We make robot kit for teaching labs and small workshops, and sell it through dealers. We need a desktop six-axis robot arm with a gripper, sold assembled, for picking, sorting and teaching work on a bench.

1. Volume: 300 a year. Material and making: at most EUR 2,000 each. Tooling: at most EUR 5,000 in all, since we expect to revise the arm after the first users.
2. Payload: 2.5 kg rated, lifted, moved and set down within seconds, anywhere in its reach. 5 kg at most.
3. Reach: at least 650 mm from the shoulder to the fingertips.
4. It must work a sector of at least 270° round its base, and turn the tool at least 150° each way.
5. It returns to a taught point within ±0.2 mm at the fingertips.
6. Users teach it by hand: with the drives soft, one person leads the arm through a movement.
7. The gripper holds anything from a single sheet to a part 80 mm wide.
8. It runs on our 48 V, 15 A (720 W) bench supply, which can't take energy back. Commands come over CAN at 1 Mbit/s.
9. Mass: at most 7.5 kg, so that one person carries it.
10. Its foot fits within 160 × 220 mm, and goes onto our benches' four M12 studs, 98 mm apart one way and 180 mm the other.
11. A software fault must not let any axis turn so far that it tears its own cables.
12. It is used indoors, in dry rooms.
13. Dealers do the repairs. They must be able to change any drive or cable with hand tools.

---

**What the stretched arm asks of its motors**

The worst case is the arm held out level with 2.5 kg at the fingertips. I set the lengths first: 236 mm upper arm, 228 mm forearm, 87 mm from wrist pitch to yaw, and 203.7 mm from yaw to the tips, 754.7 mm together. The payload alone then puts 2.5 × 9.81 × 0.755 = 18.5 N m on the shoulder. The arm's own weight adds nearly as much, and I estimate about 34 N m in all.

Hand teaching rules out high reduction. Strain-wave gears would hold this load with smaller motors, but they are stiff to push back through and costly. I take bought actuators with a low planetary stage, each with its driver and encoders. The large one is 9:1, rated 11 N m with a 36 N m peak; the small one is 10:1, 5 N m and 14 N m.

The elbow carries 2.5 × 9.81 × 0.519 = 12.7 N m of payload, about 20 N m with the links. That is beyond the small unit, so base, shoulder and elbow get large ones. Wrist pitch needs 7.1 N m for the payload and about 9.4 N m in all, so it gets a small one, as do yaw, roll and gripper. The base lifts nothing. Its loaded inertia is roughly 2.5 kg m², so reaching 170°/s in half a second takes about 15 N m. Buying only two sizes helps the price and the dealers' stock.

Each actuator sits on its own axis. An elbow motor back at the shoulder would save 0.621 × 9.81 × 0.236 = 1.4 N m there, and would cost a belt, a tensioner and more play.

**Links that fold and stay light**

The seven actuators weigh 3.1 kg, so the structure must be lean. A link milled from solid wastes most of its billet, and a round tube has no flat seats for motors. I use two plates of 3 mm 5052 aluminium, laser-cut and bent, with a printed ABS core screwed between them. The plates step 14 mm inward to a waist 36 mm wide, and light covers fill the steps. In the upper arm two straps 40 mm deep carry the shoulder's 36 N m. With the screw holes taken out that is about 30 MPa, far below yield.

At shoulder, elbow and wrist pitch, two 8 mm cheeks of milled 6061 stand 66 mm apart and straddle the link. The actuator's output drives the left cheek. The right cheek runs on a 6803 ball bearing, so side loads don't all fall on the motor's bearing. A one-sided joint would save three cheeks, but would bend at each swing of the base.

Both links are 64 mm wide over their plates, so they can't fold side by side. The elbow cheeks therefore carry the forearm 73 mm above the elbow axis. Its edge lies at 53 mm, or 49 mm at the round root, and passes the elbow motor's 44 mm radius.

The large outputs drive by friction, since a slip would shift the taught zero. Six M4 screws of class 10.9 at 3.4 N m give 3.4 / (0.2 × 0.004) = 4.25 kN each, and 6 × 4.25 kN × 0.15 × 13 mm = 50 N m, above the 36 N m peak. Three dowels in radial slots centre and clock each output without binding.

**A base that turns and must stop**

The foot is 140 × 200 mm, pocketed from below, with open slots 13 mm wide for the studs. The stretched arm tips it with some 35 N m, so it is always bolted or clamped. Four steel sleeves carry the aluminium lid, and M4 × 70 screws clamp them. The housing is a printed cover that ends 0.5 mm below the lid; if the screws clamped ABS, it would creep and they would loosen.

The base motor hangs under the lid. A 6707 bearing centres its hub, and a 50 × 70 mm needle thrust bearing under the turning floor shares the tilting moment with the motor's own bearing. I don't know that share yet; it must be worked out before release, against both bearings' ratings.

The base works over ±150°. A dog under the floor runs in a groove of the lid, and at ±151° it meets a polyurethane buffer. The motor's full 36 N m presses there with 36 / 0.039 = 0.92 kN. The buffers are sized for a crash of about 6 J, a loaded swing inside 70% of the reach. At full stretch the swing holds ½ × 2.5 × 2.97² = 11 J, which they are not sized for. At the shoulder, two milled blocks on the upper arm meet the cheeks' edges at both ends of its 220°.

The roll works over ±160°. Software alone wouldn't keep a fault from winding up its cable, so at ±161° a lug on the roll collar meets a horn of the yaw plate. The motor's full 14 N m presses there with 14 / 0.031 = 0.45 kN.

**A hand that pinches a sheet**

A linkage gripper swings its fingers as they close. I want them parallel, so one 16-tooth pinion of module 1 drives two racks, and each jaw rides on a bought MGN9C carriage. In 345° of pinion each jaw travels 48 mm, which opens 96 mm between the pads. The tips stand level with the pads and meet when closed.

The driver is limited to 1.2 N m, or 1.2 / 0.008 / 2 = 75 N a jaw. At the tips this tilts the carriage with 75 N × 86 mm = 6.5 N m, against a static rating of 7.35 N m, so the limit is no working grip. Just holding 2.5 kg, with a friction of 0.4 and no reserve against slipping, takes 24.5 / (2 × 0.4) = 31 N a jaw, and the carriage then has a safety of about 2. With the jaws closed the carriages' centres are 36.6 mm apart, so the next longer type, at 40 mm, would need a wider gripper.

**Power through six moving joints**

One chain of cable runs from actuator to actuator, with two power cores and the CAN pair. It is gripped inside the long links and hangs in free loops at the wrist. Slip rings would allow endless turning, which nobody asks for. Because the supply can't absorb braking energy, a board in the foot switches in two 5.6 Ω resistors, in series, at 54.8 V. They burn 54.8² / 11.2 = 268 W on the aluminium foot, 134 W each, within their 150 W as long as the foot stays cool. One alone could take 150 W, and the stretched, loaded arm gives back up to 188 W on its way down. In series they heat alike, so one thermal fuse guards both. The first cable passes over the second resistor and has a silicone jacket.

**Making 300 a year, and taking them apart**

Moulds for the cores, covers and guards would exceed the tooling limit, so these are printed in ABS. Cheeks, rings and most hubs are milled or turned from 6061, without moulds or dies. The racks and the pinion's hub are 7075, and the pinion is C45 steel.

The base is built first, then the floor and the left shoulder cheek. The upper arm is assembled aside, slid on and closed by the right cheek; the forearm and wrist follow in the same way, and four radial screws hold the gripper. Covers and joint caps hold by transfer tape and lift off. The forearm's bottom core has no screws under the elbow cheeks, so its cable can be changed with the elbow whole.

**Check against the brief**

- Cost: not costed, neither the EUR 2,000 an arm nor the EUR 5,000 of tooling; both need quotes before release. The two actuator sizes, bent plates and printed parts serve it; the many milled parts are the risk, and a third size for the shoulder and the brakes add to it.
- Payload 2.5 kg: missed at full reach, where the shoulder needs about 34 of its 36 N m and has almost nothing left to accelerate. It is for short lifts inside 70% of the reach. The shoulder needs a larger drive, with a peak above 34 + 15 = 49 N m plus what the brakes' weight adds, and a stronger output joint. The folded wrist barely clears today's motor, so the elbow must then fold less far. The grip on smooth parts has no reserve at 31 N a jaw, and more force eats into the carriages' margin. Longer carriages in a wider gripper, or fingers that hook under the part, must be worked out for this load too, then tested.
- Payload 5 kg: missed for now, and later only close in, with the tool pointing down. Gripping it by friction takes 61 N a jaw, near the carriages' limit, and leaves no reserve against slipping. Heavy parts need fingers that hook under them. Their shape is still to be worked out, since hooks at the tips would keep them from pinching a sheet. To be tested.
- Reach: met, 754.7 mm against 650 mm.
- Sector and tool turn: met, 300° and ±160°, of which the base's larger buffers must leave at least 270°.
- ±0.2 mm: to be tested. One step of a 14-bit encoder on the output is 0.29 mm at the tips, so control must use the motor-side encoder, and gear play remains. At the base no weight takes it up, and 0.4 / (20 + 754.7) rad = 0.03° fills the whole band; with more, the base needs a tighter gear or must always arrive from one side.
- Hand teaching: to be tested. The drives carry the arm meanwhile, and stretched and empty it takes 34 − 18.5 = 15.5 N m at the shoulder, above the rated 11 N m. The larger drive must be rated for that and the brakes' weight.
- Grip: met, from a sheet to 96 mm.
- Supply and CAN: 48 V and CAN are met by the drives' ratings; the controller must share the 15 A among them, and whether that is enough is to be measured. Braking is open: lowering the stretched, loaded arm with shoulder, elbow and wrist pitch all at full speed gives back (34 + 20 + 9.4) × 2.97 = 188 W before losses, within the resistors' 268 W. Stopping these and the base together at their peaks gives back (49 + 36 + 14 + 36) × 2.97 = 401 W, which is too much. The controller must limit the braking, or the resistors must take more, and this is to be measured with the new shoulder drive.
- Mass: met as drawn, 6.5 kg specified; my sum of the links gives 6.8 kg. That leaves 7.5 − 6.8 = 0.7 kg for the larger shoulder drive, the brakes and the wider links, which may well need more, so with them it is open until weighed.
- Foot and studs: met, 140 × 200 mm within 160 × 220 mm. The slots are 98 mm apart and run from 80 to 100 mm off the middle, round the studs at 90 mm.
- Cables after a fault: to be tested at the shoulder and the roll, whose metal stops have no cushion. At the base it is to be tested too, and missed for a full-stretch crash. Missed at the elbow, wrist pitch and wrist yaw, which have software limits only. Each of these needs a fixed stop, whose place is to be worked out with the larger shoulder drive and the brakes, and the base needs buffers for more than 11 J. It can spare 15° each way for them, which is barely enough, so their fit in the lid is still to be shown.
- Dry rooms: met; the joints have no seals.
- Repairs with hand tools: every drive and cable is screwed or plugged. To be tried with a dealer.

Weak spots remain. No joint has a brake, so the arm falls when power is cut; it must be folded first, and nobody works under it. A power failure leaves no time to fold it, so the shoulder, elbow, wrist pitch, wrist yaw and gripper need brakes that close without power. There is no room for them behind the motors, so the links must get wider and the hand longer. The yaw-to-roll cable bends on an estimated 24 to 25 mm, little more than the 21 mm it needs. The loop before it may catch the wrist guard when the wrist pitches up and then yaws left. Both are tried slowly on the first arm.

The model that follows doesn't have these changes yet. All of them hold up its release, first of all the brakes and the hooked fingers, without which someone could be hurt.

design.py (build123d, millimetres) builds the pieces and their assembly, and ends with product, the parts list, where each made piece names the folder of its shop programs. Its other words: bodies: what moves as one, the first standing still; joins: how the copies of a body hold; joints: a tree, each at 0 in the pose drawn; stops: copies that meet at the end of a range; couples: gears, screws, belts and cables; cables: drawn only; order: each copy with the way it comes from, and how far; show: about six seconds of the product at work; stands: false if it is held, hung or bolted down; mounted: what a wall, door or bench holds; carries: the load of its use; yearly: how many are made in a year; spec: the ratings, loads, sizes and flows of such a product; drives: what moves each axis; tools: tool points with their payload. Part 1 of 3:

FILE: design.py
"""Six-axis bench arm with a parallel gripper (reBot B601-RS).

A link's own axes: X along the link, Y up, Z across it to the robot's right. The drives' outputs face left.
An actuator's own axes: its front face on z = 0, its output toward +Z, its two sockets along X.
"""
from contextlib import contextmanager
from math import acos, atan2, cos, degrees, dist, pi, radians, sin, tan

from build123d import *


# ---------------------------------------------------------------- axes
SHOULDER_AT = (20, 145)  # forward of the base axis, above the table
UPPER_ARM = 236
FOREARM, FOREARM_RISE = 228, 73
WRIST = 87
TIP = 203.7  # yaw axis to the fingertips
BASE_TURN, UPPER_SLOPE, FOREARM_SLOPE, WRIST_SLOPE, WRIST_YAW, ROLL, JAW_AT = 19.5, 146.5, 1, -29, -11.5, 5, 36
SHOULDER_BACK, ARM_TRAVEL, GRIP_TRAVEL = 186, 220, 345

# ---------------------------------------------------------------- screws
PITCH = {2: 0.4, 3: 0.5, 4: 0.7}
CLEAR = {2: 2.4, 3: 3.4, 4: 4.5}
SUNK_HEAD = {3: 6.72, 4: 8.96}  # ISO 10642
CAP_HEAD = {2: 3.8, 3: 5.5, 4: 7}  # ISO 4762
BUTTON_HEAD = {3: (5.7, 1.65), 4: (7.6, 2.2)}  # ISO 7380
COUNTERBORE, BUTTON_BORE, BUTTON_SINK = {3: 6, 4: 7.5}, {3: 6, 4: 8}, {3: 1.7, 4: 2.3}
WASHER, INSERT_D = (4.3, 9, 0.8), 4  # ISO 7089 M4; the hole for an M3 heat-set insert
TAPPING_HEAD, TAPPING_PILOT = 5.6, 2.4  # KA3 countersunk tapping screws
LEAD_IN, SMALL_LEAD_IN = 0.5, 0.3
RING_TIGHT, RING_SLIDING, END_FLOAT = 0.02, 0.03, 0.3  # a support bearing has one ring tight and one free to slide: the actuator locates the joint
PILOT_PLAY, DOWEL_PLAY = 0.03, 0.02  # round an actuator's case; a dowel between two made pieces is tight in one and slips into the next
SLOT_PLAY, SLOT_RUN = 0.05, 1  # two dowels enter a hole and a slot, and three enter radial slots, so that no error of pitch binds them; the screws beside them have flat seats
SLIP_UNDER, SLIP_FLOAT = 0.02, 0.5  # an output's dowels are h8 and go in by hand, so that no press loads its bearing; blind slots shut them in. They have lengths of their own
IDLE_PLAY = 0.2  # an idle cheek's dowels only guide it: its bearing places it, and then its screws are tightened
PRINT_PLAY, PEG_PLAY = 0.3, 0.2
# Every screw in metal goes in with medium thread locker.

# ---------------------------------------------------------------- actuators
BIG_D, BIG_BODY, BIG_PROUD, RIB_D = 82, 34, 1, 6  # RS06
BIG_COVER = ((75.9, 35), (70, 45), (55, 48))  # diameter, depth behind the front face
BIG_SOCKET = (35, -39.5)  # radius, height
SMALL_D, SMALL_BODY, SMALL_PROUD = 57, 50.5, 0.5  # RS00
SMALL_SEAMS, SMALL_SOCKET, BOSS_W, BOSS_L = (4.5, 35.5), (32, -42), 27, 14.5
OUTPUT_D, OUTPUT_DEEP, OUTPUT_PASS, OUTPUT_PIN_DEEP = 35, 11, 37, 3
BIG_PIN_L, PITCH_PIN_L, SMALL_PIN_L = 14, 12, 6  # the outputs' dowels; the longer ones pass a spacer
SOCKET_W, SOCKET_H, SOCKET_DEEP = 14, 5.4, 6.5  # XT30 (2+2)
PLUG_L, PLUG_T, PLUG_TAIL, ELBOW_PLUG_TAIL, PLUG_GRIP = 14, 6.5, 13, 18, 0.04
GUARD_SCREWS, GUARD_WALL, GUARD_ROOF, GUARD_EAR, GUARD_EAR_R, GUARD_CHAMFER = [(-11, 0), (11, 0)], 1.5, 2.2, 2.5, 2.5, 1.5
BOOT_D, BOOT_L, BOOT_ANGLE, BOOT_AT = 8, 8, 45, (3, 4.5)  # the shoulder's boot leans, so that its cable winds round the motor, clear of the yoke's floor
CABLE_D, BARE_CABLE_D = 7, 6  # with and without the braid


def circle_of(count, d, start=0.0):
    return [(d / 2 * cos(radians(start + k * 360 / count)), d / 2 * sin(radians(start + k * 360 / count))) for k in range(count)]


def turned(points, angle, to=(0, 0)):
    c, s = cos(radians(angle)), sin(radians(angle))
    return [(to[0] + x * c - y * s, to[1] + x * s + y * c) for x, y in points]


def corners(x, y):
    return [(x, y), (-x, y), (-x, -y), (x, -y)]


RIBS = circle_of(8, BIG_D, 22.5)
EARS = [RIBS[k] for k in (1, 2, 5, 6)]  # the ribs that rings and cups are screwed to
SMALL_FRONT, SMALL_REAR = circle_of(6, 50, 30), circle_of(4, 38, 45)
BIG_OUT = dict(m=4, screws=circle_of(6, 26, 30), pins=circle_of(3, 14))
SMALL_OUT = dict(m=3, screws=circle_of(6, 27, 30), pins=circle_of(3, 17))

# ---------------------------------------------------------------- base
FOOT_L, FOOT_W, FOOT_T, FOOT_R = 140, 200, 10, 6
SLOT_X, SLOT_W, SLOT_DEEP = 49, 13, 20
FOOT_SKIN, POCKET_R = 2, 6.2  # pockets underneath leave a rim, and a rib from each post to its slot
END_POCKET = [(-25, 31), (25, 31), (37, 76), (37, 96), (-37, 96), (-37, 76)]
FRONT_POCKET = [(-66, -73), (-54, -73), (-43, -34), (-43, 34), (-54, 73), (-66, 73)]
REAR_POCKET = [(43, 31), (66, 31), (66, 73), (53, 73)]
HOUSING, HOUSING_R, HOUSING_WALL, LID_Z, LID_T = 90, 20, 3, 67, 8
POSTS, POST_D, POST_BORE, POST_L, POST_SINK = corners(33, 33), 8, 5, 60, 2.5  # steel sleeves carry the lid, and the printed housing is only a cover
HOUSING_PLAY = 0.5  # under the lid, so that its screws clamp the sleeves and never the print
LID_PAD = 1.2  # the lid reaches this far into the housing, so that the actuator's screws clamp more than one diameter of metal under the dog's groove
BASE_FACE = LID_Z - LID_PAD
LUG_H, LUG_FROM = 2, 18.9  # four lugs under the lid centre the actuator, key its ribs and enter the housing
PANEL_W, PANEL_Z, PANEL_DEEP, PANEL_WAIST = 49, (14, 62), 0.8, (29, 48)
WINDOW_W, WINDOW_Z, INLET_W, INLET_H = 21, (17, 36), 47, 10
REAR_WINDOW = ((-11, 19), (22.5, 35))  # a finger reaches the base drive's inlet plug here
BOARD_X, BOARD_W, BOARD_R, BOARD_T, BOARD_Z = (-14, 44), 50, 2, 1.6, 7
BOARD_HOLES, INLET_Y, CAN_Y = [(-3, -21), (-3, 21), (26, -21), (18, 21)], 16, -14
WELL_X, WELL_W, WELL_Z, LEDGE_W = (-39, 46), 53, 4, 7  # room for the board
OUTLET_X, OUTLET_SIZE, BASE_PLUG_TAIL = 4, (11, 16, 7), 3  # XT30PW (2+2) socket on the board
OUTLET_PINS = [((OUTLET_X + 8.5, y), d) for y, d in ((5, 1.6), (0, 1.6), (-3.6, 0.7), (-5.6, 0.7))]
BRAKE_AT, BRAKE_X, BRAKE_W, BRAKE_T, BRAKE_LEAD_D, PIN_PLAY = (-31, -14), (-6, 15), 16, 5, 1.2, 0.2  # TO-247 brake resistor
SECOND_BRAKE_AT = (-31, 14)  # in series with the first, so that they heat alike and one thermal fuse guards both
BRAKE_LEADS = [(19.5, 5.45), (19.5, -5.45)]
CUTOUT_X, CUTOUT_W, CUTOUT_T, CUTOUT_TAB, CUTOUT_LEAD_D = (-3.5, 4, 13), 10, 4.5, 1.5, 1  # a thermal fuse lies on the resistor, under its screw
CUTOUT_LEADS = [(19.5, -2.5), (19.5, 2.5)]
HOLDER_X, HOLDER_Y, HOLDER_W, HOLDER_H, HOLDER_PIN_D = (34, BOARD_X[1]), 1, 14, 6.5, 1.4  # the main fuse's holder, between the inlets in the rear opening
FUSE_HEAD, FUSE_BLADE, FUSE_PITCH = (10.9, 3.8, 8.8), (2.8, 0.8, 7.5), 8.1  # MINI blade fuse, ISO 8820-3
HOLDER_PINS = [(x, HOLDER_Y + side * FUSE_PITCH / 2) for side in (1, -1) for x in (36.5, 40)]
BASE_BEARING, THRUST = (35, 44, 5), (50, 70, 5)  # 6707; AXK5070 with two AS washers, inside the actuator's screws
FLOOR_Z, FLOOR_T, FLOOR_L, FLOOR_BOSS = 76, 9, 76, 0.7
BASE_BEARING_Z, THRUST_SHIM = BASE_FACE + 1.7, 0.3  # the shim is chosen 0.03 over the gap, and preloads the needles against the actuator's output bearing
BASE_TRAVEL, BASE_OVERRUN = 150, 1
# A dog under the floor runs in a groove of the lid. Past the travel it squeezes a buffer against the land between the groove's ends
GROOVE_R, GROOVE_DEEP, GROOVE_CORNER = (36, 42), 4.3, 1.6
DOG_AT, DOG_HALF, DOG_H, DOG_PLAY = 45, 6.5, 5, 0.4  # degrees, degrees, mm, mm
BUFFER_ARC, BUFFER_EAR_AT, BUFFER_T, BUFFER_EAR_W, BUFFER_SQUEEZE = 18, 15, 5, 2.5, 0.2  # degrees, degrees, then mm
BAY_R, BAY_W, BAY_ARC = 43.5, 7, (10, 17)  # a buffer swells into its bay; its ear keeps it there, and the floor shuts it in. Degrees from the land's middle
LAND_AT, LAND_HALF = DOG_AT, 180 - BASE_TRAVEL - BASE_OVERRUN - DOG_HALF - BUFFER_ARC  # the floor faces the other way, so that mid-travel puts the dog opposite the land
CASE_SCREW_SINK = GROOVE_DEEP + BUTTON_SINK[3]
FLOOR_SCREWS, TENONS, TENON_W, TENON_L, MORTISE_PLAY = (-29.5, 0, 29.5), (-15, 15), 10, 2.5, 0.2
THRUST_ROOM = 0.4  # the thrust washer is wider than the floor, and a relief in each cheek stands clear of its rim
TENON_PIN_IN, TENON_PIN_OUT = 6.5, 3.7  # a dowel in each tenon places the cheek and takes the shoulder's torque; the tenon stands clear all round

# ---------------------------------------------------------------- across the joints
PLATE_T, PLATE_IN = 3, 29
PLATE_OUT = PLATE_IN + PLATE_T
CHEEK_IN, CHEEK_T, CHEEK_R, CHEEK_CHAMFER, WINDOW_R, WINDOW_CHAMFER = 33, 8, 25, 2, 2.6, 1
CHEEK_OUT = CHEEK_IN + CHEEK_T
CAP_D, CAP_T, CAP_SINK = 41, 3.2, 2
CAP_LEDGE = (1.5, 0.3)  # width and height: a cap sticks to this ledge alone, so that a suction cup lifts it off
CAP_SEAT = CHEEK_OUT - CAP_SINK
IDLE_BEARING, STUB_D, STUB_SINK = (17, 26, 5), 20, 1.2  # 6803
RING_T, RING_PILOT, RING_PILOT_H, RIB_BLEND = 5.5, 42, 2.5, 2.6
BIG_FACE = -PLATE_IN + RING_T
CUP_H = PLATE_IN - BIG_FACE - BIG_BODY
CUP_BORES, CUP_WINDOW = ((BIG_COVER[0][0] + PILOT_PLAY, 11.5), (56, 14.5)), (18, 10)  # diameter or width, depth
RING_RELIEF, CUP_RELIEF = (57, 3.5), (33.5, 15, 8.4, 16.5)  # a ring's: diameter, depth; a cup's, between its screws: radius, half angle, width, depth
WRIST_RING_T, DISC_T, DISC_R, DISC_TAB, DISC_CHAMFER = 2.5, 3, 30.5, (32.5, 23), 1.2
SMALL_PILOT, PILOT_H, SPIGOT_D, SPIGOT_H = SMALL_D + PILOT_PLAY, 1.2, 20, 2  # rims that centre on a small actuator's case, and a disc's spigot
SMALL_FACE = -PLATE_IN + WRIST_RING_T
STUB_DISC_T = PLATE_IN - SMALL_FACE - SMALL_BODY
RELIEF_W, RELIEF_REACH, CHEEK_RELIEF = 17, 26, (17.5, 22, 4)  # lightening pockets; the cheeks': radii and depth
SHOULDER_CLOCK, ELBOW_CLOCK = 177.5, 117.5  # where the inlet sockets point
PLATE_SCREWS = circle_of(6, 64, 30)
SHOULDER_WINDOWS = ([(-24.5, 95.5), (-1, 95.5), (3.5, 101), (-14.5, 113)], [(6, 95.5), (33.5, 95.5), (34.5, 114), (10, 101.5)])
SHOULDER_POCKET, SHOULDER_POCKET_DEEP = [(-11.5, 123), (34.5, 123), (34.5, 118), (8, 103.5), (-14.5, 116.5)], 1.6
ELBOW_WINDOW = [(-5.5, 24.5), (22, 24.5), (9.5, 49.5)]
WRIST_WINDOWS = ([(-9.5, 23.5), (17.5, 23.5), (3, 46.5)], [(17, 42.5), (45.5, 42.5), (38, 29.5), (24.5, 29.5)])

# ---------------------------------------------------------------- long links
STRAP_W, STRAP_Y, STRAP_BLEND, UPPER_END_R, ROOT_R, FORE_END_R, FORE_IDLE_END_R = 40, -8.5, 3, 37, 24, 29.5, 26.5
JOGGLE, JOGGLE_ANGLE, JOGGLE_SPAN, BEND_R = 14, 40, 98.5, 4
UPPER_JOGGLE, FORE_JOGGLE = 64.5, 70
UPPER_FILLER, FORE_FILLER = (45, 182), (52, 186)
UPPER_FIXINGS, FORE_FIXINGS, FIXING_Y = (55, 175), (59, 180), 12
FORE_BOTTOM_FIXINGS = FORE_FIXINGS[1:]  # none under the elbow's cheeks, so that this filler comes off for a new cable
FILLER_WALL, SLOPE_PLAY, FILLER_BOSSES, COVER_CHAMFER = 3, 0.5, (-20, 20), 4.5
WAIST_SCREWS, COVER_PEGS, FILLER_PEGS = (-26, 26), (-12, 12), (-16, 16)  # under the covers
PEG_D, PEG_L, FILLER_POSTS, FILLER_POST_Z, FILLER_POST_D = 4, 2.5, (-32, 32), -10, 7  # pegs locate a top filler in the plates, and the bottom one on it by a hole and a slot
COVER_VENTS = [(38.6, 4.4, 11.6, 7), (28, 9.6, 8, -4.6), (19.3, 4.4, 8, 4.6), (10.5, 9.6, 8, -4.6)]  # triangles: middle of the base, its length, height
COVER_SLOTS, COVER_DOTS, COVER_NICKS = [(-33 + 6 * k, -1.3) for k in range(5)], [(-35.5, -4), (-6.5, 1.4)], (-33.5, -30, -26.5)
CABLE_Z, CABLE_SLOT_W, UPPER_GRIP, FORE_GRIP = 7.5, 8, 141, 92
FORE_HATCH = ((FORE_FILLER[1] - 20, FORE_FILLER[1]), (-4, 19.5))  # a finger reaches the pitch drive's inlet plug here
STOP_END, STOP_HALF, STOP_T, STOP_LIP, STOP_HOLE_CHAMFER = 63, 25, 8, 6, 1
STOP_SCREWS = [(46, STRAP_Y + 12), (46, STRAP_Y - 12), (58, STRAP_Y)]
ROOT_AT, ROOT_D = (39.5, FOREARM_RISE), 34
TAIL = [(-24, 93), (-10, 72), (12, 72)]
TAIL_WINDOW, TAIL_SCREWS, TAIL_KEY = [(1, 89), (15, 89), (8, 79)], [(-17.5, 89), (-5, 89), (-5, 77)], 1.2

# ---------------------------------------------------------------- wrist
WRIST_R, WRIST_CHAMFER, SHELF_Y, SHELF_T, SHELF_REAR, YAW_FACE = 26.5, 1.5, 46, 8, 23, 49.5
SHELF_SCREWS, SHELF_PINS, SHELF_SLOT, SHELF_SLOT_CHAMFER = (27, 52), (33, 46), (30, 48, 42), 1
BRACKET_W, YAW_PLATE_T, YAW_PLATE_FRONT, BRACKET_TOP, UPRIGHT_T = 56, 7.5, 21, 45.5, 8
ROLL_FACE = 36
UPRIGHT_FACE = ROLL_FACE - SMALL_BODY - DISC_T
BRACKET_SCREWS, BRACKET_PINS = (-21, 0, 21), (-13.5, 13.5)
GUARD_W, GUARD_FIXINGS, GUARD_GRIP = 38, [(-7, -22), (7, -22)], 8
GUARD_OUTLINE = [(-25.5, 2), (-30, 2), (-50, -33), (-50, -41), (-39, -52), (-32, -52), (-18, -34), (-18, -28.2), (-25.5, -28.2)]
COLLAR_L, COLLAR_HUB_D, COLLAR_HUB_T, COLLAR_SCREW_Z, COLLAR_SCREWS = 10, 50, 7.5, 4.3, (30, 120, 210, 300)
# Just past the roll's travel, a lug on the roll collar meets a horn of the yaw plate. The horn begins at this height over the roll axis, and ends this far along it
ROLL_TRAVEL, ROLL_OVERRUN, ROLL_LUG_W, ROLL_LUG_R, ROLL_LUG_T, HORN_FROM, HORN_TO = 160, 1, 10, 32.5, 4.5, 29.5, 45.5

# ---------------------------------------------------------------- gripper (x across the jaws, y up, z along the tool from the yaw axis)
COLLAR_Z = ROLL_FACE + SMALL_PROUD
GRIP_FACE, GRIP_CLOCK = COLLAR_Z + COLLAR_L + DISC_T + SMALL_BODY, -30
GRIP_PLATE_T, GRIP_PILOT, BAR_W, LOBE_W, LOBE_Y, ARM_FROM, ARM_TO = 4, 1, 11, 28, 34.5, 28, 31.5
SUPPORT_Z, FRAME_TOP, KEEPER_TOP, KEEPER_Y, KEEPER_RIB = GRIP_FACE + GRIP_PLATE_T, 113.5, 122, 25, 12
END_BLOCK_T, END_BLOCK_W, END_BLOCK_Z, SUPPORT_CHAMFER = 8, 20, (101, 131), 0.8
SUPPORT_SCREWS = [(-62, 0), (62, 0), *corners(9.5, 30.5)]
RAIL_Z, RAIL_W, RAIL_H, RAIL_L, RAIL_PITCH, RAIL_END_SCREWS = 124, 9, 6.5, 160, 20, [(-70, 0), (70, 0)]  # MGN9
RISER_X, RISER_W, RISER_HEAD, RISER_LIP, RAIL_PLAY = (25, 55), 7, 2, 1, 0.1  # two risers inside the printed support carry the rail and locate it
RISER_RAIL_SCREWS, RISER_SCREWS, RISER_PIN = [(30, 0), (50, 0)], [(36, 0), (50, 0)], [(43, 0)]
CARRIAGE_L, CARRIAGE_W, CARRIAGE_TOP, CARRIAGE_HOLES, CARRIAGE_THREAD = 29, 20, RAIL_Z + 10, corners(5, 7.5), 3  # MGN9C
MODULE, TEETH, SHIFT, BACKLASH, PINION_W, PINION_HEX, HUB_FLANGE_T = 1, 16, 0.3, 0.1, 7, 8, 5
RACK_Z, RACK_W, RACK_L, RACK_PLAIN = 114, 8, 86, 22
PITCH_LINE = MODULE * (TEETH / 2 + SHIFT)
JAW_W, JAW_H, FINGER_Z, FINGER_BASE, FINGER_HOLLOW, BLADE_T, KNEE_Z, NOSE_Z, TIP_LAND_Z = 31, 38, 140, 7, 23, 8.5, 158, 195, 190
CARRIAGE_X, RACK_Y, FINGER_BLEND = 18, 14.6, 0.6
# Four knurled brass sleeves are melted into a finger until their heads bed in it and their ends lie flush with its foot: the screws clamp these, whatever the print's thickness
SLEEVE_D, SLEEVE_L, SLEEVE_HEAD_D, SLEEVE_HEAD_T = 5, 3.5, 7, 0.6
JAW_PILOTS, JAW_PILOT_D, JAW_PILOT_H = [(CARRIAGE_X, -14.5), (CARRIAGE_X, 14.5)], 5, 2  # guide the finger, whose screws are tightened with the tips closed
RACK_SCREWS, RACK_PINS = [(10.5, RACK_Y), (20.5, RACK_Y)], [(4, RACK_Y), (27, RACK_Y)]
FINGER_GROOVES = [(-8, 164.5, 4.5), (-4.6, 166.5, 11), (-1.3, 168.7, 17), (1, 171.5, 19), (0.6, 177.5, 14), (-0.2, 183.5, 8.5)]  # y, z, length
PAD_L, PAD_W, PAD_T, PAD_PROUD, PADS = 29, 9, 1, 0.3, ((150, 90), (174, 0))  # middle along the finger, angle
JAW_RATE = MODULE * TEETH / 2 * pi / 180
JAW_OPEN = PAD_PROUD + GRIP_TRAVEL * JAW_RATE
END_BLOCK_X = round(JAW_OPEN + CARRIAGE_X + CARRIAGE_L / 2, 1)

ON_FLOOR, HANGING = (Align.CENTER, Align.CENTER, Align.MIN), (Align.CENTER, Align.CENTER, Align.MAX)
OVER = Rot(180, 0, 0)


# ================================================================ features
def top(points, z):
    """Places on a face that looks up."""
    return [Pos(x, y, z) for x, y in points]


def under(points, z):
    """Places on a face that looks down."""
    return [Pos(x, y, z) * OVER for x, y in points]


def rayed(points, z, about=(0, 0)):
    """Places on a face that looks down, each with its X on the ray from a centre."""
    return [Pos(*about, z) * Pos(x, y) * Rot(0, 0, degrees(atan2(y, x))) * OVER for x, y in points]


def facing(way, spots):
    """Places on a side face."""
    return [Plane(spot, z_dir=way).location for spot in spots]


def hole(places, d, depth):
    with Locations(*places):
        Cylinder(d / 2, depth, align=HANGING, mode=Mode.SUBTRACT)


def countersunk(places, m, depth, head=None):
    head = head or SUNK_HEAD[m]
    hole(places, CLEAR[m], depth)
    with Locations(*places):
        Cone(CLEAR[m] / 2, head / 2, (head - CLEAR[m]) / 2, align=HANGING, mode=Mode.SUBTRACT)


def counterbored(places, m, depth, sink):
    hole(places, CLEAR[m], depth)
    hole(places, COUNTERBORE[m], sink)


def button_bored(places, m, depth, sink=None):
    hole(places, CLEAR[m], depth)
    hole(places, BUTTON_BORE[m], sink or BUTTON_SINK[m])


def tapped(places, m, depth):
    """A blind thread, with its core hole running on."""
    hole(places, m, depth)
    hole(places, m - PITCH[m], depth + 3 * PITCH[m])


def seats(places, d, depth, lead=SMALL_LEAD_IN):
    """Round seats with a lead-in."""
    hole(places, d, depth)
    with Locations(*places):
        Cone(d / 2, d / 2 + lead, lead, align=HANGING, mode=Mode.SUBTRACT)


def seat(place, d, depth):
    seats([place], d, depth, LEAD_IN)


def block(x, y, z, mode=Mode.ADD):
    """A box between two values on each axis; one number is a width about zero."""
    spans = [s if isinstance(s, tuple) else (-s / 2, s / 2) for s in (x, y, z)]
    with Locations(tuple(sum(s) / 2 for s in spans)):
        Box(*(abs(b - a) for a, b in spans), mode=mode)


def pad(sketch, start, end, mode=Mode.ADD, plane=Plane.XY):
    extrude(plane.offset(start) * sketch, amount=end - start, dir=plane.z_dir, mode=mode)


def rounded(points, radii=0):
    """A polygon with its corners rounded, by one radius or by one each."""
    radii = radii if isinstance(radii, (list, tuple)) else [radii] * len(points)
    area = sum(a[0] * b[1] - a[1] * b[0] for a, b in zip(points, [*points[1:], points[0]]))
    with BuildSketch() as shape:
        Polygon(*(points if area > 0 else points[::-1]), align=None)
        for point, radius in zip(points, radii):
            if radius:
                fillet(shape.vertices().sort_by_distance((*point, 0))[0], radius)
    return shape.sketch


def belt(*wheels):
    """The outline round circles (x, y, r), given anticlockwise; r = 0 is a corner."""
    ways = [atan2(b[1] - a[1], b[0] - a[0]) - acos((a[2] - b[2]) / dist(a[:2], b[:2])) for a, b in zip(wheels, wheels[1:] + wheels[:1])]
    rim = lambda wheel, way: (wheel[0] + wheel[2] * cos(way), wheel[1] + wheel[2] * sin(way))
    with BuildSketch() as shape:
        with BuildLine():
            for k, wheel in enumerate(wheels):
                before, after = ways[k - 1], ways[k]
                if wheel[2]:
                    ThreePointArc(rim(wheel, before), rim(wheel, before + (after - before) % (2 * pi) / 2), rim(wheel, after))
                Line(rim(wheel, after), rim(wheels[(k + 1) % len(wheels)], after))
        make_face()
    return shape.sketch


def sector(radii, angles, corner):
    """Part of a ring, with its corners rounded."""
    rim = lambda r, angle: circle_of(1, 2 * r, angle)[0]
    with BuildSketch() as shape:
        with BuildLine():
            for r in radii:
                ThreePointArc(rim(r, angles[0]), rim(r, sum(angles) / 2), rim(r, angles[1]))
            for angle in angles:
                Line(rim(radii[0], angle), rim(radii[1], angle))
        make_face()
        fillet(shape.vertices(), corner)
    return shape.sketch


def spin(profile):
    """Revolves (radius, z) points about Z."""
    revolve(Plane.XZ * rounded(profile), Axis.Z)


def bush(bore, outside, start, end, edge=LEAD_IN):
    """The profile of a ring or disc with chamfered outer edges."""
    r = outside / 2
    return [(bore / 2, start), (r - edge, start), (r, start + edge), (r, end - edge), (r - edge, end), (bore / 2, end)]


def face_at(part, z):
    return part.faces().filter_by(Plane.XY).filter_by_position(Axis.Z, z - 0.01, z + 0.01).sort_by(SortBy.AREA)[-1]


def dowel_holes(places, d, depth, play=DOWEL_PLAY):
    """Holes that slip over dowels, which enter at these places."""
    seats(places, d + play, depth)


def reamed(places, d, depth, play=0.0):
    """A blind dowel hole, with its drilled hole running on."""
    dowel_holes(places, d, depth, play)
    hole(places, d - 0.2, depth + 0.6)


def dowel_slots(places, d, depth):
    """Slots along the places' X, with a lead-in: they hold a dowel across them only."""
    for place in places:
        with BuildSketch(Plane(place), mode=Mode.PRIVATE) as slot:
            SlotCenterToCenter(SLOT_RUN, d + SLOT_PLAY)
        extrude(slot.sketch, amount=-depth, mode=Mode.SUBTRACT)
        with BuildSketch(Plane(place), mode=Mode.PRIVATE) as mouth:
            SlotCenterToCenter(SLOT_RUN, d + SLOT_PLAY + 2 * SMALL_LEAD_IN)
        extrude(mouth.sketch, amount=-SMALL_LEAD_IN, taper=45, mode=Mode.SUBTRACT)


def pin_room(length, passed=0):
    """How deep the blind slots are that shut in an output's dowels of that length, behind any spacer they have passed."""
    return length - OUTPUT_PIN_DEEP - passed + SLIP_FLOAT


def hole_and_slot(places, d, depth):
    """For two dowels that stand in a row along X."""
    reamed(places[:1], d, depth, DOWEL_PLAY)
    dowel_slots(places[1:], d, depth)


def cheek_dowel_holes(places, d, depth, driven):
    if driven:
        hole_and_slot(places, d, depth)
    else:
        dowel_holes(places, d, depth, IDLE_PLAY)


# ================================================================ base
def board_well():
    """The well in the foot, less the ledges that the board is screwed to."""
    with BuildSketch() as well:
        with Locations((sum(WELL_X) / 2, 0)):
            RectangleRounded(WELL_X[1] - WELL_X[0], WELL_W, 4.2)
        with Locations(*[(x, y + (10 if y > 0 else -10)) for x, y in BOARD_HOLES]):
            SlotCenterToCenter(20, LEDGE_W, rotation=90, mode=Mode.SUBTRACT)
        fillet([v for v in well.vertices() if abs(abs(v.Y) - WELL_W / 2) < 0.01 and min(abs(v.X - x) for x, _ in BOARD_HOLES) < LEDGE_W / 2 + 0.01], 4.2)
    return well.sketch


def make_foot_plate():
    x, y, w = FOOT_L / 2, FOOT_W / 2, SLOT_W / 2
    edge = [(-x, -y), *[(at + side * w, -y + deep) for at in (-SLOT_X, SLOT_X) for side, deep in ((-1, 0), (-1, SLOT_DEEP), (1, SLOT_DEEP), (1, 0))], (x, -y)]
    radii = [FOOT_R, *[4, 6, 6, 4] * 2, FOOT_R]
    with BuildPart() as foot:
        pad(rounded(edge + turned(edge, 180), radii * 2), 0, FOOT_T)
        chamfer(foot.edges().filter_by(Plane.XY), 0.5)
        pad(rounded(turned(corners((WELL_X[1] - WELL_X[0]) / 2, WELL_W / 2), 0, (sum(WELL_X) / 2, 0)), 4.2), BOARD_Z, FOOT_T, Mode.SUBTRACT)
        block((0, FOOT_L), INLET_W, (BOARD_Z, FOOT_T), Mode.SUBTRACT)  # way for the supply and CAN plugs
        pad(board_well(), WELL_Z, BOARD_Z, Mode.SUBTRACT)
        for points in (END_POCKET, turned(END_POCKET, 180), FRONT_POCKET, REAR_POCKET, [(x, -y) for x, y in REAR_POCKET]):
            pad(rounded(points, POCKET_R), 0, FOOT_T - FOOT_SKIN, Mode.SUBTRACT)
        hole(top([*BOARD_HOLES, BRAKE_AT, SECOND_BRAKE_AT], BOARD_Z), 3, BOARD_Z)
        seats(top(POSTS, FOOT_T), POST_D + 0.1, POST_SINK)
        hole(top(POSTS, FOOT_T), 4, FOOT_T)
    return foot.part


def panel(low, slant):
    """A sunk panel of the housing, less its slanted ribs, which stand above low."""
    w, (z0, z1), (a, b) = PANEL_W / 2, PANEL_Z, PANEL_WAIST
    side = [(w - 3, z0), (w, z0 + 3), (w, a - 1), (w - 1.5, a + 1), (w - 1.5, b - 1), (w, b + 1), (w, z1 - 3), (w - 3, z1)]
    with BuildSketch() as ribs:
        with Locations(*[(k * 9, (low + 53) / 2) for k in range(-2, 3)]):
            Rectangle(60, 2.8, rotation=slant)
        add(rounded([(-15, low), (15, low), (15, 53), (-15, 53)]), mode=Mode.INTERSECT)
    with BuildSketch() as sunk:
        add(rounded(side + [(-x, z) for x, z in side[::-1]]))
        add(ribs.sketch, mode=Mode.SUBTRACT)
    return sunk.sketch


def make_base_housing():
    inside = HOUSING - 2 * HOUSING_WALL
    with BuildPart() as housing:
        with BuildSketch(Plane.XY.offset(FOOT_T)):
            RectangleRounded(HOUSING, HOUSING, HOUSING_R)
            RectangleRounded(inside, inside, HOUSING_R - HOUSING_WALL, mode=Mode.SUBTRACT)
        extrude(amount=LID_Z - HOUSING_PLAY - FOOT_T)
        with BuildSketch(Plane.XY.offset(FOOT_T)):  # saddles on the posts
            with PolarLocations(dist(POSTS[0], (0, 0)) + 3.5, 4, 45):
                Rectangle(6, POST_D + 4)
            with Locations(*POSTS):
                Circle(POST_D / 2 + PRINT_PLAY, mode=Mode.SUBTRACT)
        extrude(amount=BASE_FACE - LUG_H - 1 - FOOT_T)
        for way, low, slant in (((0, -1, 0), 25, 45), ((0, 1, 0), 25, -45), ((1, 0, 0), 41, -45), ((-1, 0, 0), 41, -45)):
            side = Plane((0, 0, 0), x_dir=Vector(0, 0, 1).cross(Vector(way)), z_dir=way)
            pad(panel(low, slant), HOUSING / 2 - PANEL_DEEP, HOUSING / 2, Mode.SUBTRACT, side)
        block((-HOUSING, 0), WINDOW_W, WINDOW_Z, Mode.SUBTRACT)
        block((0, HOUSING), *REAR_WINDOW, Mode.SUBTRACT)
        block((0, HOUSING), INLET_W, (FOOT_T, FOOT_T + INLET_H), Mode.SUBTRACT)  # supply and CAN inlets
    return housing.part


def make_base_lid():
    groove, inside = LID_Z + LID_T - (FLOOR_Z - THRUST[2] - THRUST_SHIM), HOUSING - 2 * HOUSING_WALL - 2 * PEG_PLAY
    with BuildPart() as lid:
        with BuildSketch():
            RectangleRounded(HOUSING, HOUSING, HOUSING_R)
        extrude(amount=LID_T)
        chamfer(face_at(lid, LID_T).edges(), LEAD_IN)
        with BuildSketch():
            RectangleRounded(inside, inside, HOUSING_R - HOUSING_WALL - PEG_PLAY)
        extrude(amount=-LID_PAD - LUG_H)
        with BuildSketch(Plane.XY.offset(-LID_PAD)):  # leaves the four lugs
            Rectangle(HOUSING, 2 * LUG_FROM)
            Rectangle(2 * LUG_FROM, HOUSING)
        extrude(amount=-LUG_H, mode=Mode.SUBTRACT)
        seats(under([(0, 0)], -LID_PAD - LUG_H), BIG_D + PILOT_PLAY, LUG_H)
        seat(Pos(0, 0, -LID_PAD) * OVER, BASE_BEARING[1] + RING_SLIDING, BASE_BEARING_Z + BASE_BEARING[2] + END_FLOAT - BASE_FACE)
        hole([Pos(0, 0, LID_T)], BASE_BEARING[1] - 2.5, LID_T)
        with BuildSketch(Plane.XY.offset(LID_T)):  # seat of the thrust bearing
            Circle(THRUST[1] / 2 + 0.15)
            Circle(THRUST[0] / 2 - 0.1, mode=Mode.SUBTRACT)
        extrude(amount=-groove, mode=Mode.SUBTRACT)
        with BuildSketch(Plane.XY.offset(LID_T)):  # the dog's groove and the buffers' bays
            add(sector(GROOVE_R, (LAND_AT + LAND_HALF, LAND_AT + 360 - LAND_HALF), GROOVE_CORNER))
            for side in (-1, 1):
                start, end = sorted(LAND_AT + side * angle for angle in BAY_ARC)
                SlotArc(Edge.make_circle(BAY_R, start_angle=start, end_angle=end), BAY_W)
        extrude(amount=-GROOVE_DEEP, mode=Mode.SUBTRACT)
        button_bored(top(RIBS, LID_T), 3, LID_T + LID_PAD, CASE_SCREW_SINK)
        counterbored(top(POSTS, LID_T), 4, LID_T, 4.2)
        seats(under(POSTS, -LID_PAD - LUG_H), POST_D + 0.1, POST_SINK + LID_PAD)
    return lid.part


def make_turn_buffer():
    """Polyurethane of 60 Shore D; the land's middle lies on X."""
    ear_tip = BAY_R + BAY_W / 2 + BUFFER_SQUEEZE
    with BuildPart() as buffer:
        with BuildSketch() as plan:
            add(sector(GROOVE_R, (LAND_HALF, LAND_HALF + BUFFER_ARC), GROOVE_CORNER))
            with PolarLocations((GROOVE_R[0] + ear_tip) / 2 + 1, 1, BUFFER_EAR_AT):
                SlotOverall(ear_tip - GROOVE_R[0] - 2, BUFFER_EAR_W)
            fillet(plan.vertices().sort_by_distance((*circle_of(1, 2 * GROOVE_R[1], BUFFER_EAR_AT)[0], 0))[:2], GROOVE_CORNER)
        extrude(amount=BUFFER_T / 2, both=True)
    return buffer.part


BASE_HUB_H, HUB_SHOULDER = FLOOR_Z - FLOOR_BOSS - BASE_FACE - BIG_PROUD, BASE_BEARING_Z - BASE_FACE - BIG_PROUD
JOURNAL_R, STUB_R = (BASE_BEARING[0] + RING_TIGHT) / 2, (IDLE_BEARING[0] - RING_SLIDING) / 2
BASE_HUB = [(0, 0), (18.7, 0), (18.7, HUB_SHOULDER), (JOURNAL_R, HUB_SHOULDER), (JOURNAL_R, BASE_HUB_H - LEAD_IN), (JOURNAL_R - LEAD_IN, BASE_HUB_H), (0, BASE_HUB_H)]


def make_base_hub():
    return spacer(BASE_HUB, BASE_HUB_H, BIG_OUT)


def make_yoke_floor():
    with BuildPart() as floor:
        with BuildSketch() as plan:
            Rectangle(FLOOR_L, 2 * CHEEK_IN)
            with Locations(*[(x, 0) for x in TENONS]):
                Rectangle(TENON_W, 2 * (CHEEK_IN + TENON_L))
            chamfer([v for v in plan.vertices() if abs(v.Y) > CHEEK_IN + 1], LEAD_IN)
            with Locations(*[(x + side * (TENON_W / 2 + 1.6), y) for x in TENONS for side in (-1, 1) for y in (-CHEEK_IN, CHEEK_IN)]):
                Circle(1.6, mode=Mode.SUBTRACT)  # reliefs at the tenons' roots
        extrude(amount=FLOOR_T)
        Cylinder(THRUST[0] / 2 - 0.1, FLOOR_BOSS, align=HANGING)  # centres the thrust bearing's upper washer
        counterbored(top(BIG_OUT["screws"], FLOOR_T), 4, FLOOR_T + FLOOR_BOSS, 4.2)
        dowel_slots(rayed(BIG_OUT["pins"], -FLOOR_BOSS), 4, pin_room(BIG_PIN_L, BASE_HUB_H))
        pad(sector((GROOVE_R[0] + DOG_PLAY, GROOVE_R[1] - DOG_PLAY), (DOG_AT - DOG_HALF, DOG_AT + DOG_HALF), 1), -DOG_H, 0)  # the dog
        for side in (-1, 1):
            tapped(facing((0, side, 0), [(x, side * CHEEK_IN, FLOOR_T / 2) for x in FLOOR_SCREWS]), 4, 10)
            reamed(facing((0, side, 0), [(x, side * (CHEEK_IN + TENON_L), FLOOR_T / 2) for x in TENONS]), 4, TENON_PIN_IN)
    return floor.part


# ================================================================ cheeks: inner face on z = 0; the left ones are mirrored
def cap_seat(at):
    seat(Pos(*at, CHEEK_T), CAP_D + 0.1, CAP_SINK - CAP_LEDGE[1])
    hole([Pos(*at, CHEEK_T)], CAP_D - 2 * CAP_LEDGE[0], CAP_SINK)


def driven_hub(at, out, slot_depth, face=0):
    cap_seat(at)
    button_bored(top(turned(out["screws"], 0, at), CHEEK_T - CAP_SINK), out["m"], CHEEK_T)
    dowel_slots(rayed(out["pins"], face, at), out["m"], slot_depth)


def idle_hub(at):
    cap_seat(at)
    seat(Pos(*at, 0) * OVER, IDLE_BEARING[1] - RING_TIGHT, IDLE_BEARING[2])
    hole([Pos(*at, CHEEK_T)], IDLE_BEARING[1] - 2.5, CHEEK_T)


def windows(cheek, shapes):
    for points in shapes:
        pad(rounded(points, WINDOW_R), 0, CHEEK_T, Mode.SUBTRACT)
    chamfer([edge for wire in face_at(cheek, CHEEK_T).inner_wires() for edge in wire.edges()], WINDOW_CHAMFER)


def shoulder_cheek(driven):
    x, shelf, screw_y = FLOOR_L / 2, FLOOR_Z + FLOOR_T, FLOOR_Z + FLOOR_T / 2
    with BuildPart() as cheek:
        pad(belt((-x, FLOOR_Z, 0), (x, FLOOR_Z, 0), (x, shelf, 0), (*SHOULDER_AT, CHEEK_R), (-x, shelf, 0)), 0, CHEEK_T)
        chamfer(face_at(cheek, CHEEK_T).edges().sort_by(Axis.Y)[1:], CHEEK_CHAMFER)
        pad(rounded(SHOULDER_POCKET, WINDOW_R), CHEEK_T - SHOULDER_POCKET_DEEP, CHEEK_T, Mode.SUBTRACT)
        windows(cheek, SHOULDER_WINDOWS)
        with BuildSketch(Plane.XY.offset(CHEEK_T)):
            with Locations(*[(at, screw_y - 5) for at in FLOOR_SCREWS]):
                SlotCenterToCenter(10, COUNTERBORE[4], rotation=90)
        extrude(amount=-4.2, mode=Mode.SUBTRACT)
        hole(top([(at, screw_y) for at in FLOOR_SCREWS], CHEEK_T), CLEAR[4], CHEEK_T)
        with BuildSketch():  # mortises for the floor, with relieved corners
            with Locations(*[(at, FLOOR_Z) for at in TENONS]):
                Rectangle(TENON_W + 2 * MORTISE_PLAY, 2 * (FLOOR_T + MORTISE_PLAY))
            with Locations(*[(at + side * (TENON_W / 2 - 0.5), shelf) for at in TENONS for side in (-1, 1)]):
                Circle(1.6)
            with Locations((0, FLOOR_Z)):  # relief over the thrust washer
                Rectangle(TENONS[1] - TENONS[0], 2 * THRUST_ROOM)
        extrude(amount=TENON_L + MORTISE_PLAY, mode=Mode.SUBTRACT)
        cheek_dowel_holes(under([(at, screw_y) for at in TENONS], TENON_L + MORTISE_PLAY), 4, TENON_PIN_OUT, driven)
        if driven:
            driven_hub(SHOULDER_AT, BIG_OUT, pin_room(BIG_PIN_L, SPACER_L))
            mirror(about=Plane.XY, mode=Mode.REPLACE)
        else:
            idle_hub(SHOULDER_AT)
    return cheek.part


def make_shoulder_drive_cheek():
    return shoulder_cheek(True)


def make_shoulder_idle_cheek():
    return shoulder_cheek(False)

def elbow_cheek(driven):
    with BuildPart() as cheek:
        pad(belt((0, 0, CHEEK_R), (*ROOT_AT, CHEEK_R)), 0, CHEEK_T)
        chamfer(face_at(cheek, CHEEK_T).edges(), CHEEK_CHAMFER)
        windows(cheek, (ELBOW_WINDOW, turned(ELBOW_WINDOW, 180, ROOT_AT)))
        with Locations(ROOT_AT):  # clamps the forearm plate
            Cylinder(ROOT_D / 2 + 2, CHEEK_IN - PLATE_OUT, align=HANGING)
        if driven:
            driven_hub(ROOT_AT, BIG_OUT, 2 * CHEEK_T, PLATE_OUT - CHEEK_IN)
            driven_hub((0, 0), BIG_OUT, pin_room(BIG_PIN_L, SPACER_L))
            mirror(about=Plane.XY, mode=Mode.REPLACE)
        else:
            cap_seat(ROOT_AT)
            counterbored(top(turned(BIG_OUT["screws"], 0, ROOT_AT), CHEEK_T - CAP_SINK), 4, CHEEK_T, 4.2)  # flat seats leave the cheek where its bearing puts it
            dowel_holes(under(turned(BIG_OUT["pins"], 0, ROOT_AT), PLATE_OUT - CHEEK_IN), 4, 2 * CHEEK_T, IDLE_PLAY)
            idle_hub((0, 0))
    return cheek.part


def make_elbow_drive_cheek():
    return elbow_cheek(True)


def make_elbow_idle_cheek():
    return elbow_cheek(False)


def wrist_cheek(driven):
    y, edge = SHELF_Y + SHELF_T / 2, SHELF_Y + SHELF_T + 1.5
    with BuildPart() as cheek:
        pad(belt((0, 0, WRIST_R), (55, edge - 5, 5), (2, edge - 3, 3)), 0, CHEEK_T)
        chamfer(face_at(cheek, CHEEK_T).edges(), WRIST_CHAMFER)
        windows(cheek, WRIST_WINDOWS)
        with BuildSketch():
            Circle(CHEEK_RELIEF[1])
            Circle(CHEEK_RELIEF[0], mode=Mode.SUBTRACT)
        extrude(amount=CHEEK_RELIEF[2], mode=Mode.SUBTRACT)
        counterbored(top([(x, y) for x in SHELF_SCREWS], CHEEK_T), 3, CHEEK_T, 3.5)
        cheek_dowel_holes(under([(x, y) for x in SHELF_PINS], 0), 3, 4.5, driven)
        if driven:
            driven_hub((0, 0), SMALL_OUT, pin_room(PITCH_PIN_L, WRIST_SPACER_L))
            mirror(about=Plane.XY, mode=Mode.REPLACE)
        else:
            idle_hub((0, 0))
    return cheek.part


def make_wrist_drive_cheek():
    return wrist_cheek(True)


def make_wrist_idle_cheek():
    return wrist_cheek(False)


# ================================================================ joint parts
CAP = [(0, 0), (CAP_D / 2 - 0.3, 0), (CAP_D / 2, 0.3), (CAP_D / 2, CAP_T - 1), (CAP_D / 2 - 1, CAP_T), (0, CAP_T)]
SPACER_D, SPACER_L, WRIST_SPACER_L = OUTPUT_D - 0.5, CHEEK_IN + BIG_FACE - BIG_PROUD, CHEEK_IN + SMALL_FACE - SMALL_PROUD
SPACER, WRIST_SPACER = bush(0, SPACER_D, 0, SPACER_L), bush(0, SPACER_D, 0, WRIST_SPACER_L)
ROOT_SPACER, ROOT_WAIST = bush(0, ROOT_D, -PLATE_IN, PLATE_IN), (16, 34)
WRIST_RING = [(OUTPUT_PASS / 2, 0), (SMALL_PILOT / 2, 0), (SMALL_PILOT / 2, SMALL_LEAD_IN - PILOT_H), (SMALL_PILOT / 2 + SMALL_LEAD_IN, -PILOT_H), (FORE_END_R, -PILOT_H),
              (FORE_END_R, WRIST_RING_T - 0.3), (FORE_END_R - 0.3, WRIST_RING_T), (OUTPUT_PASS / 2, WRIST_RING_T)]
STUB_SHOULDER = CHEEK_IN - PLATE_IN + STUB_SINK - END_FLOAT
STUB_L = STUB_SHOULDER + END_FLOAT + IDLE_BEARING[2]
STUB = [(0, 0), (STUB_D / 2 - 0.31, 0), (STUB_D / 2 - 0.01, 0.3), (STUB_D / 2 - 0.01, STUB_SHOULDER), (STUB_R, STUB_SHOULDER),
        (STUB_R, STUB_L - LEAD_IN), (STUB_R - LEAD_IN, STUB_L), (0, STUB_L)]
RING_SCREWS = turned(PLATE_SCREWS, -SHOULDER_CLOCK)


def make_joint_cap():
    with BuildPart() as cap:
        spin(CAP)
    return cap.part


def spacer(profile, length, out):
    with BuildPart() as piece:
        spin(profile)
        hole(top(out["screws"], length), CLEAR[out["m"]], length)
        dowel_slots(rayed(out["pins"], 0), out["m"], length)
    return piece.part


def make_output_spacer():
    return spacer(SPACER, SPACER_L, BIG_OUT)


def make_wrist_spacer():
    return spacer(WRIST_SPACER, WRIST_SPACER_L, SMALL_OUT)


def make_root_spacer():
    with BuildPart() as piece:
        spin(ROOT_SPACER)
        with BuildSketch():
            Circle(ROOT_D)
            Circle(ROOT_WAIST[0] / 2, mode=Mode.SUBTRACT)
        extrude(amount=ROOT_WAIST[1] / 2, both=True, mode=Mode.SUBTRACT)
        for end, z in ((top, PLATE_IN), (under, -PLATE_IN)):
            tapped(end(BIG_OUT["screws"], z), 4, 8)
            reamed(end(BIG_OUT["pins"], z), 4, 8)
    return piece.part


def make_idle_stub():
    with BuildPart() as stub:
        spin(STUB)
        hole([Pos(0, 0, STUB_L)], 4, STUB_L)
    return stub.part


def ribbed_round(ribs, blend):
    """The large actuator's section."""
    with BuildSketch() as section:
        Circle(BIG_D / 2)
        with Locations(*ribs):
            Circle(RIB_D / 2)
        fillet([v for v in section.vertices() if min(dist((v.X, v.Y), rib) for rib in ribs) < RIB_D / 2 + 0.01 and abs(dist((v.X, v.Y), (0, 0)) - BIG_D / 2) < 0.01], blend)
    return section.sketch


def make_motor_ring():
    with BuildPart() as ring:
        pad(ribbed_round(EARS, RIB_BLEND), 0, RING_T)
        Cylinder(RING_PILOT / 2 - 0.2, RING_PILOT_H, align=HANGING)  # centres the plate
        chamfer(face_at(ring, -RING_PILOT_H).edges(), LEAD_IN)
        hole([Pos(0, 0, RING_T)], OUTPUT_PASS, RING_T + RING_PILOT_H)
        hole([Pos(0, 0, RING_T)], *RING_RELIEF)
        hole(top(EARS, RING_T), CLEAR[3], RING_T)
        hole(top(RING_SCREWS, RING_T), 3, RING_T)
    return ring.part


def stub_seat(outer, inner):
    hole([Pos(0, 0, outer)], STUB_D, STUB_SINK)
    countersunk([Pos(0, 0, inner) * OVER], 4, outer - inner)


def make_motor_cup():
    radius, half, width, depth = CUP_RELIEF
    with BuildPart() as cup:
        pad(ribbed_round(EARS, RIB_BLEND), 0, CUP_H)
        seat(OVER, *CUP_BORES[0])
        hole([OVER], *CUP_BORES[1])
        with BuildSketch():
            for k in range(len(RING_SCREWS)):
                middle = 60 * k - SHOULDER_CLOCK
                SlotArc(Edge.make_circle(radius, start_angle=middle - half, end_angle=middle + half), width)
        extrude(amount=depth, mode=Mode.SUBTRACT)
        block(2 * BIG_D, CUP_WINDOW[0], (0, CUP_WINDOW[1]), Mode.SUBTRACT)
        hole(top(EARS, CUP_H), CLEAR[3], CUP_H)
        hole(top(RING_SCREWS, CUP_H), 3, CUP_H)
        stub_seat(CUP_H, CUP_BORES[1][1])
    return cup.part


def make_wrist_ring():
    with BuildPart() as ring:
        spin(WRIST_RING)
        hole(top(SMALL_FRONT, WRIST_RING_T), CLEAR[3], WRIST_RING_T)
    return ring.part


def disc_outline():
    with BuildSketch() as outline:
        Circle(DISC_R)
        RectangleRounded(2 * DISC_TAB[0], DISC_TAB[1], 2)
        fillet([v for v in outline.vertices() if abs(abs(v.Y) - DISC_TAB[1] / 2) < 0.01 and abs(v.X) < DISC_R - 1], 2.6)
    return outline.sketch


def case_rim():
    """Two arcs under a disc, which centre on a small actuator's case; their ends key it on the sockets' bosses."""
    with BuildSketch() as rim:
        Circle(DISC_R)
        Circle(SMALL_PILOT / 2, mode=Mode.SUBTRACT)
        Rectangle(3 * DISC_R, BOSS_W + 2 * PEG_PLAY, mode=Mode.SUBTRACT)
    return rim.sketch


def lighten(z, depth, boss=0, arms=(0, 90, 180, 270)):
    """A cross-shaped pocket between a small actuator's rear screws, or its arms alone round a boss."""
    w, reach = RELIEF_W / 2, RELIEF_REACH
    cross = [p for angle in arms for p in turned([(reach, -w), (reach, w), (w, w)], angle)]
    shapes = [rounded(turned(corners((reach - boss) / 2, w), angle, turned([((reach + boss) / 2, 0)], angle)[0]), 4.2) for angle in arms] if boss else [rounded(cross, 4.2)]
    for shape in shapes:
        pad(shape, z, z + depth, Mode.SUBTRACT)


def rear_cover(spigot):
    with BuildPart() as disc:
        pad(disc_outline(), 0, DISC_T)
        chamfer(face_at(disc, DISC_T).edges(), DISC_CHAMFER)
        pad(case_rim(), -PILOT_H, 0)
        seats(under([(0, 0)], -PILOT_H), SMALL_PILOT, PILOT_H)
        lighten(0, DISC_T / 2)
        if spigot:
            with Locations((0, 0, DISC_T)):
                Cylinder((SPIGOT_D - PILOT_PLAY) / 2, SPIGOT_H, align=ON_FLOOR)
            chamfer(face_at(disc, DISC_T + SPIGOT_H).edges(), LEAD_IN)
            hole(top(SMALL_REAR, DISC_T), CLEAR[3], DISC_T)
        else:
            countersunk(top(SMALL_REAR, DISC_T), 3, DISC_T)
    return disc.part


def make_rear_disc():
    return rear_cover(False)


def make_spigot_disc():
    return rear_cover(True)


def make_stub_disc():
    with BuildPart() as disc:
        pad(disc_outline(), 0, STUB_DISC_T)
        pad(case_rim(), -PILOT_H, 0)
        seats(under([(0, 0)], -PILOT_H), SMALL_PILOT, PILOT_H)
        hole(top(SMALL_REAR, STUB_DISC_T), CLEAR[3], STUB_DISC_T)
        lighten(0, STUB_DISC_T - 1.5, boss=13)
        stub_seat(STUB_DISC_T, 0)
    return disc.part


# ================================================================ long links
def joggle(start, lift):
    """Corners (x, z) and radii of the surface that lies lift outside a right plate's inner face."""
    run, slip = JOGGLE / tan(radians(JOGGLE_ANGLE)), lift * tan(radians(JOGGLE_ANGLE / 2))
    a, b, z = start + slip, start + JOGGLE_SPAN - slip, PLATE_IN + lift
    return [(a, z), (a + run, z - JOGGLE), (b - run, z - JOGGLE), (b, z)], [BEND_R + lift, *[BEND_R + PLATE_T - lift] * 2, BEND_R + lift]


def across(sketch, y0, y1, mode=Mode.ADD):
    """Extrudes an (x, z) sketch from y0 to y1."""
    pad(sketch, -y1, -y0, mode, Plane.XZ)


def fixings(stations, y, sides=(-1, 1)):
    return [(x, y + side * FIXING_Y) for x in stations for side in sides]


def waist(start, offsets, y):
    return [(start + JOGGLE_SPAN / 2 + x, y) for x in offsets]


def waist_fixings(start, y):
    return fixings([x for x, _ in waist(start, WAIST_SCREWS, y)], y)


def upper_outline(driven):
    ends = [(0, 0), (UPPER_ARM, 0)]
    with BuildSketch() as outline:
        with Locations(*ends):
            Circle(UPPER_END_R)
        with Locations((UPPER_ARM / 2, STRAP_Y)):
            Rectangle(UPPER_ARM, STRAP_W)
        fillet([v for v in outline.vertices() if abs(abs(v.Y - STRAP_Y) - STRAP_W / 2) < 0.01], STRAP_BLEND)
        with Locations(*turned(EARS, ELBOW_CLOCK, ends[1])):  # room for the ribs' screw heads
            Circle(3.4, mode=Mode.SUBTRACT)
        with Locations(*ends):
            Circle(RING_PILOT / 2 if driven else STUB_D / 2 + 0.15, mode=Mode.SUBTRACT)
    return outline.sketch


def fore_outline(driven):
    low, high = FOREARM_RISE - STRAP_W / 2, FOREARM_RISE + STRAP_W / 2
    with BuildSketch() as outline:
        add(rounded([*TAIL, (ROOT_AT[0] - 12, low), (FOREARM, low), (FOREARM, high)], [3, 3, 3, 0, 0, 0]))
        with Locations(ROOT_AT):
            Circle(ROOT_R)
        with Locations((FOREARM, FOREARM_RISE)):
            Circle(FORE_END_R if driven else FORE_IDLE_END_R)
            Circle(OUTPUT_PASS / 2 if driven else STUB_D / 2 + 0.15, mode=Mode.SUBTRACT)
        fillet([v for v in outline.vertices() if v.X > FORE_FILLER[1] and abs(abs(v.Y - FOREARM_RISE) - STRAP_W / 2) < 0.01], STRAP_BLEND)
        add(rounded(TAIL_WINDOW, 1.5), mode=Mode.SUBTRACT)
    return outline.sketch


def upper_holes(driven):
    """Holes drilled after bending: points, the face they start on, diameter, countersink."""
    return [(PLATE_SCREWS + turned(PLATE_SCREWS, 0, (UPPER_ARM, 0)), PLATE_OUT, CLEAR[3], SUNK_HEAD[3]),
            (fixings(UPPER_FIXINGS[:1], STRAP_Y), PLATE_OUT, CLEAR[3], 0),
            (fixings(UPPER_FIXINGS[1:], STRAP_Y), PLATE_OUT, CLEAR[3], TAPPING_HEAD),
            (STOP_SCREWS, PLATE_IN, CLEAR[3], SUNK_HEAD[3]),
            (waist_fixings(UPPER_JOGGLE, STRAP_Y), PLATE_OUT - JOGGLE, CLEAR[3], TAPPING_HEAD),
            (waist(UPPER_JOGGLE, COVER_PEGS, STRAP_Y), PLATE_OUT - JOGGLE, CLEAR[3], 0),
            (waist(UPPER_JOGGLE, FILLER_PEGS, STRAP_Y - FIXING_Y), PLATE_OUT - JOGGLE, PEG_D, 0)]


def fore_holes(driven):
    return [(turned(SMALL_FRONT if driven else SMALL_REAR, 0, (FOREARM, FOREARM_RISE)), PLATE_OUT, CLEAR[3], SUNK_HEAD[3]),
            (turned(BIG_OUT["screws"], 0, ROOT_AT), PLATE_OUT, CLEAR[4], 0),
            (turned(BIG_OUT["pins"], 0, ROOT_AT), PLATE_OUT, 4.1, 0),
            (fixings(FORE_FIXINGS, FOREARM_RISE, [1]) + fixings(FORE_BOTTOM_FIXINGS, FOREARM_RISE, [-1]) + TAIL_SCREWS, PLATE_OUT, CLEAR[3], TAPPING_HEAD),
            (waist_fixings(FORE_JOGGLE, FOREARM_RISE), PLATE_OUT - JOGGLE, CLEAR[3], TAPPING_HEAD),
            (waist(FORE_JOGGLE, COVER_PEGS, FOREARM_RISE), PLATE_OUT - JOGGLE, CLEAR[3], 0),
            (waist(FORE_JOGGLE, FILLER_PEGS, FOREARM_RISE + FIXING_Y), PLATE_OUT - JOGGLE, PEG_D, 0)]


def link_plate(outline, start, holes, driven):
    (inner, inner_r), (outer, outer_r), reach = joggle(start, 0), joggle(start, PLATE_T), (-50, UPPER_ARM + 50)
    edge = [(reach[0], PLATE_IN), *inner, (reach[1], PLATE_IN), (reach[1], PLATE_OUT), *outer[::-1], (reach[0], PLATE_OUT)]
    with BuildPart() as plate:
        across(rounded(edge, [0, *inner_r, 0, 0, *outer_r, 0]), -50, 120)
        pad(outline(driven), 0, CHEEK_OUT, Mode.INTERSECT)
        for points, z, d, head in holes(driven):
            places = under(points, z) if z == PLATE_IN else top(points, z)
            countersunk(places, 3, PLATE_T, head) if head else hole(places, d, PLATE_T)
        if driven:
            mirror(about=Plane.XY, mode=Mode.REPLACE)
    return plate.part


def make_upper_drive_plate():
    return link_plate(upper_outline, UPPER_JOGGLE, upper_holes, True)


def make_upper_idle_plate():
    return link_plate(upper_outline, UPPER_JOGGLE, upper_holes, False)


def make_forearm_drive_plate():
    return link_plate(fore_outline, FORE_JOGGLE, fore_holes, True)


def make_forearm_idle_plate():
    return link_plate(fore_outline, FORE_JOGGLE, fore_holes, False)


def filler_plan(start, ends, inset):
    """A filler bears on the plates' flats, and stands clear of their slopes."""
    points, radii = joggle(start, -inset)
    right = [(ends[0], PLATE_IN - inset), *[(x + way * SLOPE_PLAY, z) for (x, z), way in zip(points, (-1, -1, 1, 1))], (ends[1], PLATE_IN - inset)]
    return rounded(right + [(x, -z) for x, z in right[::-1]], [0, *[max(r, 0) for r in radii], 0] * 2)
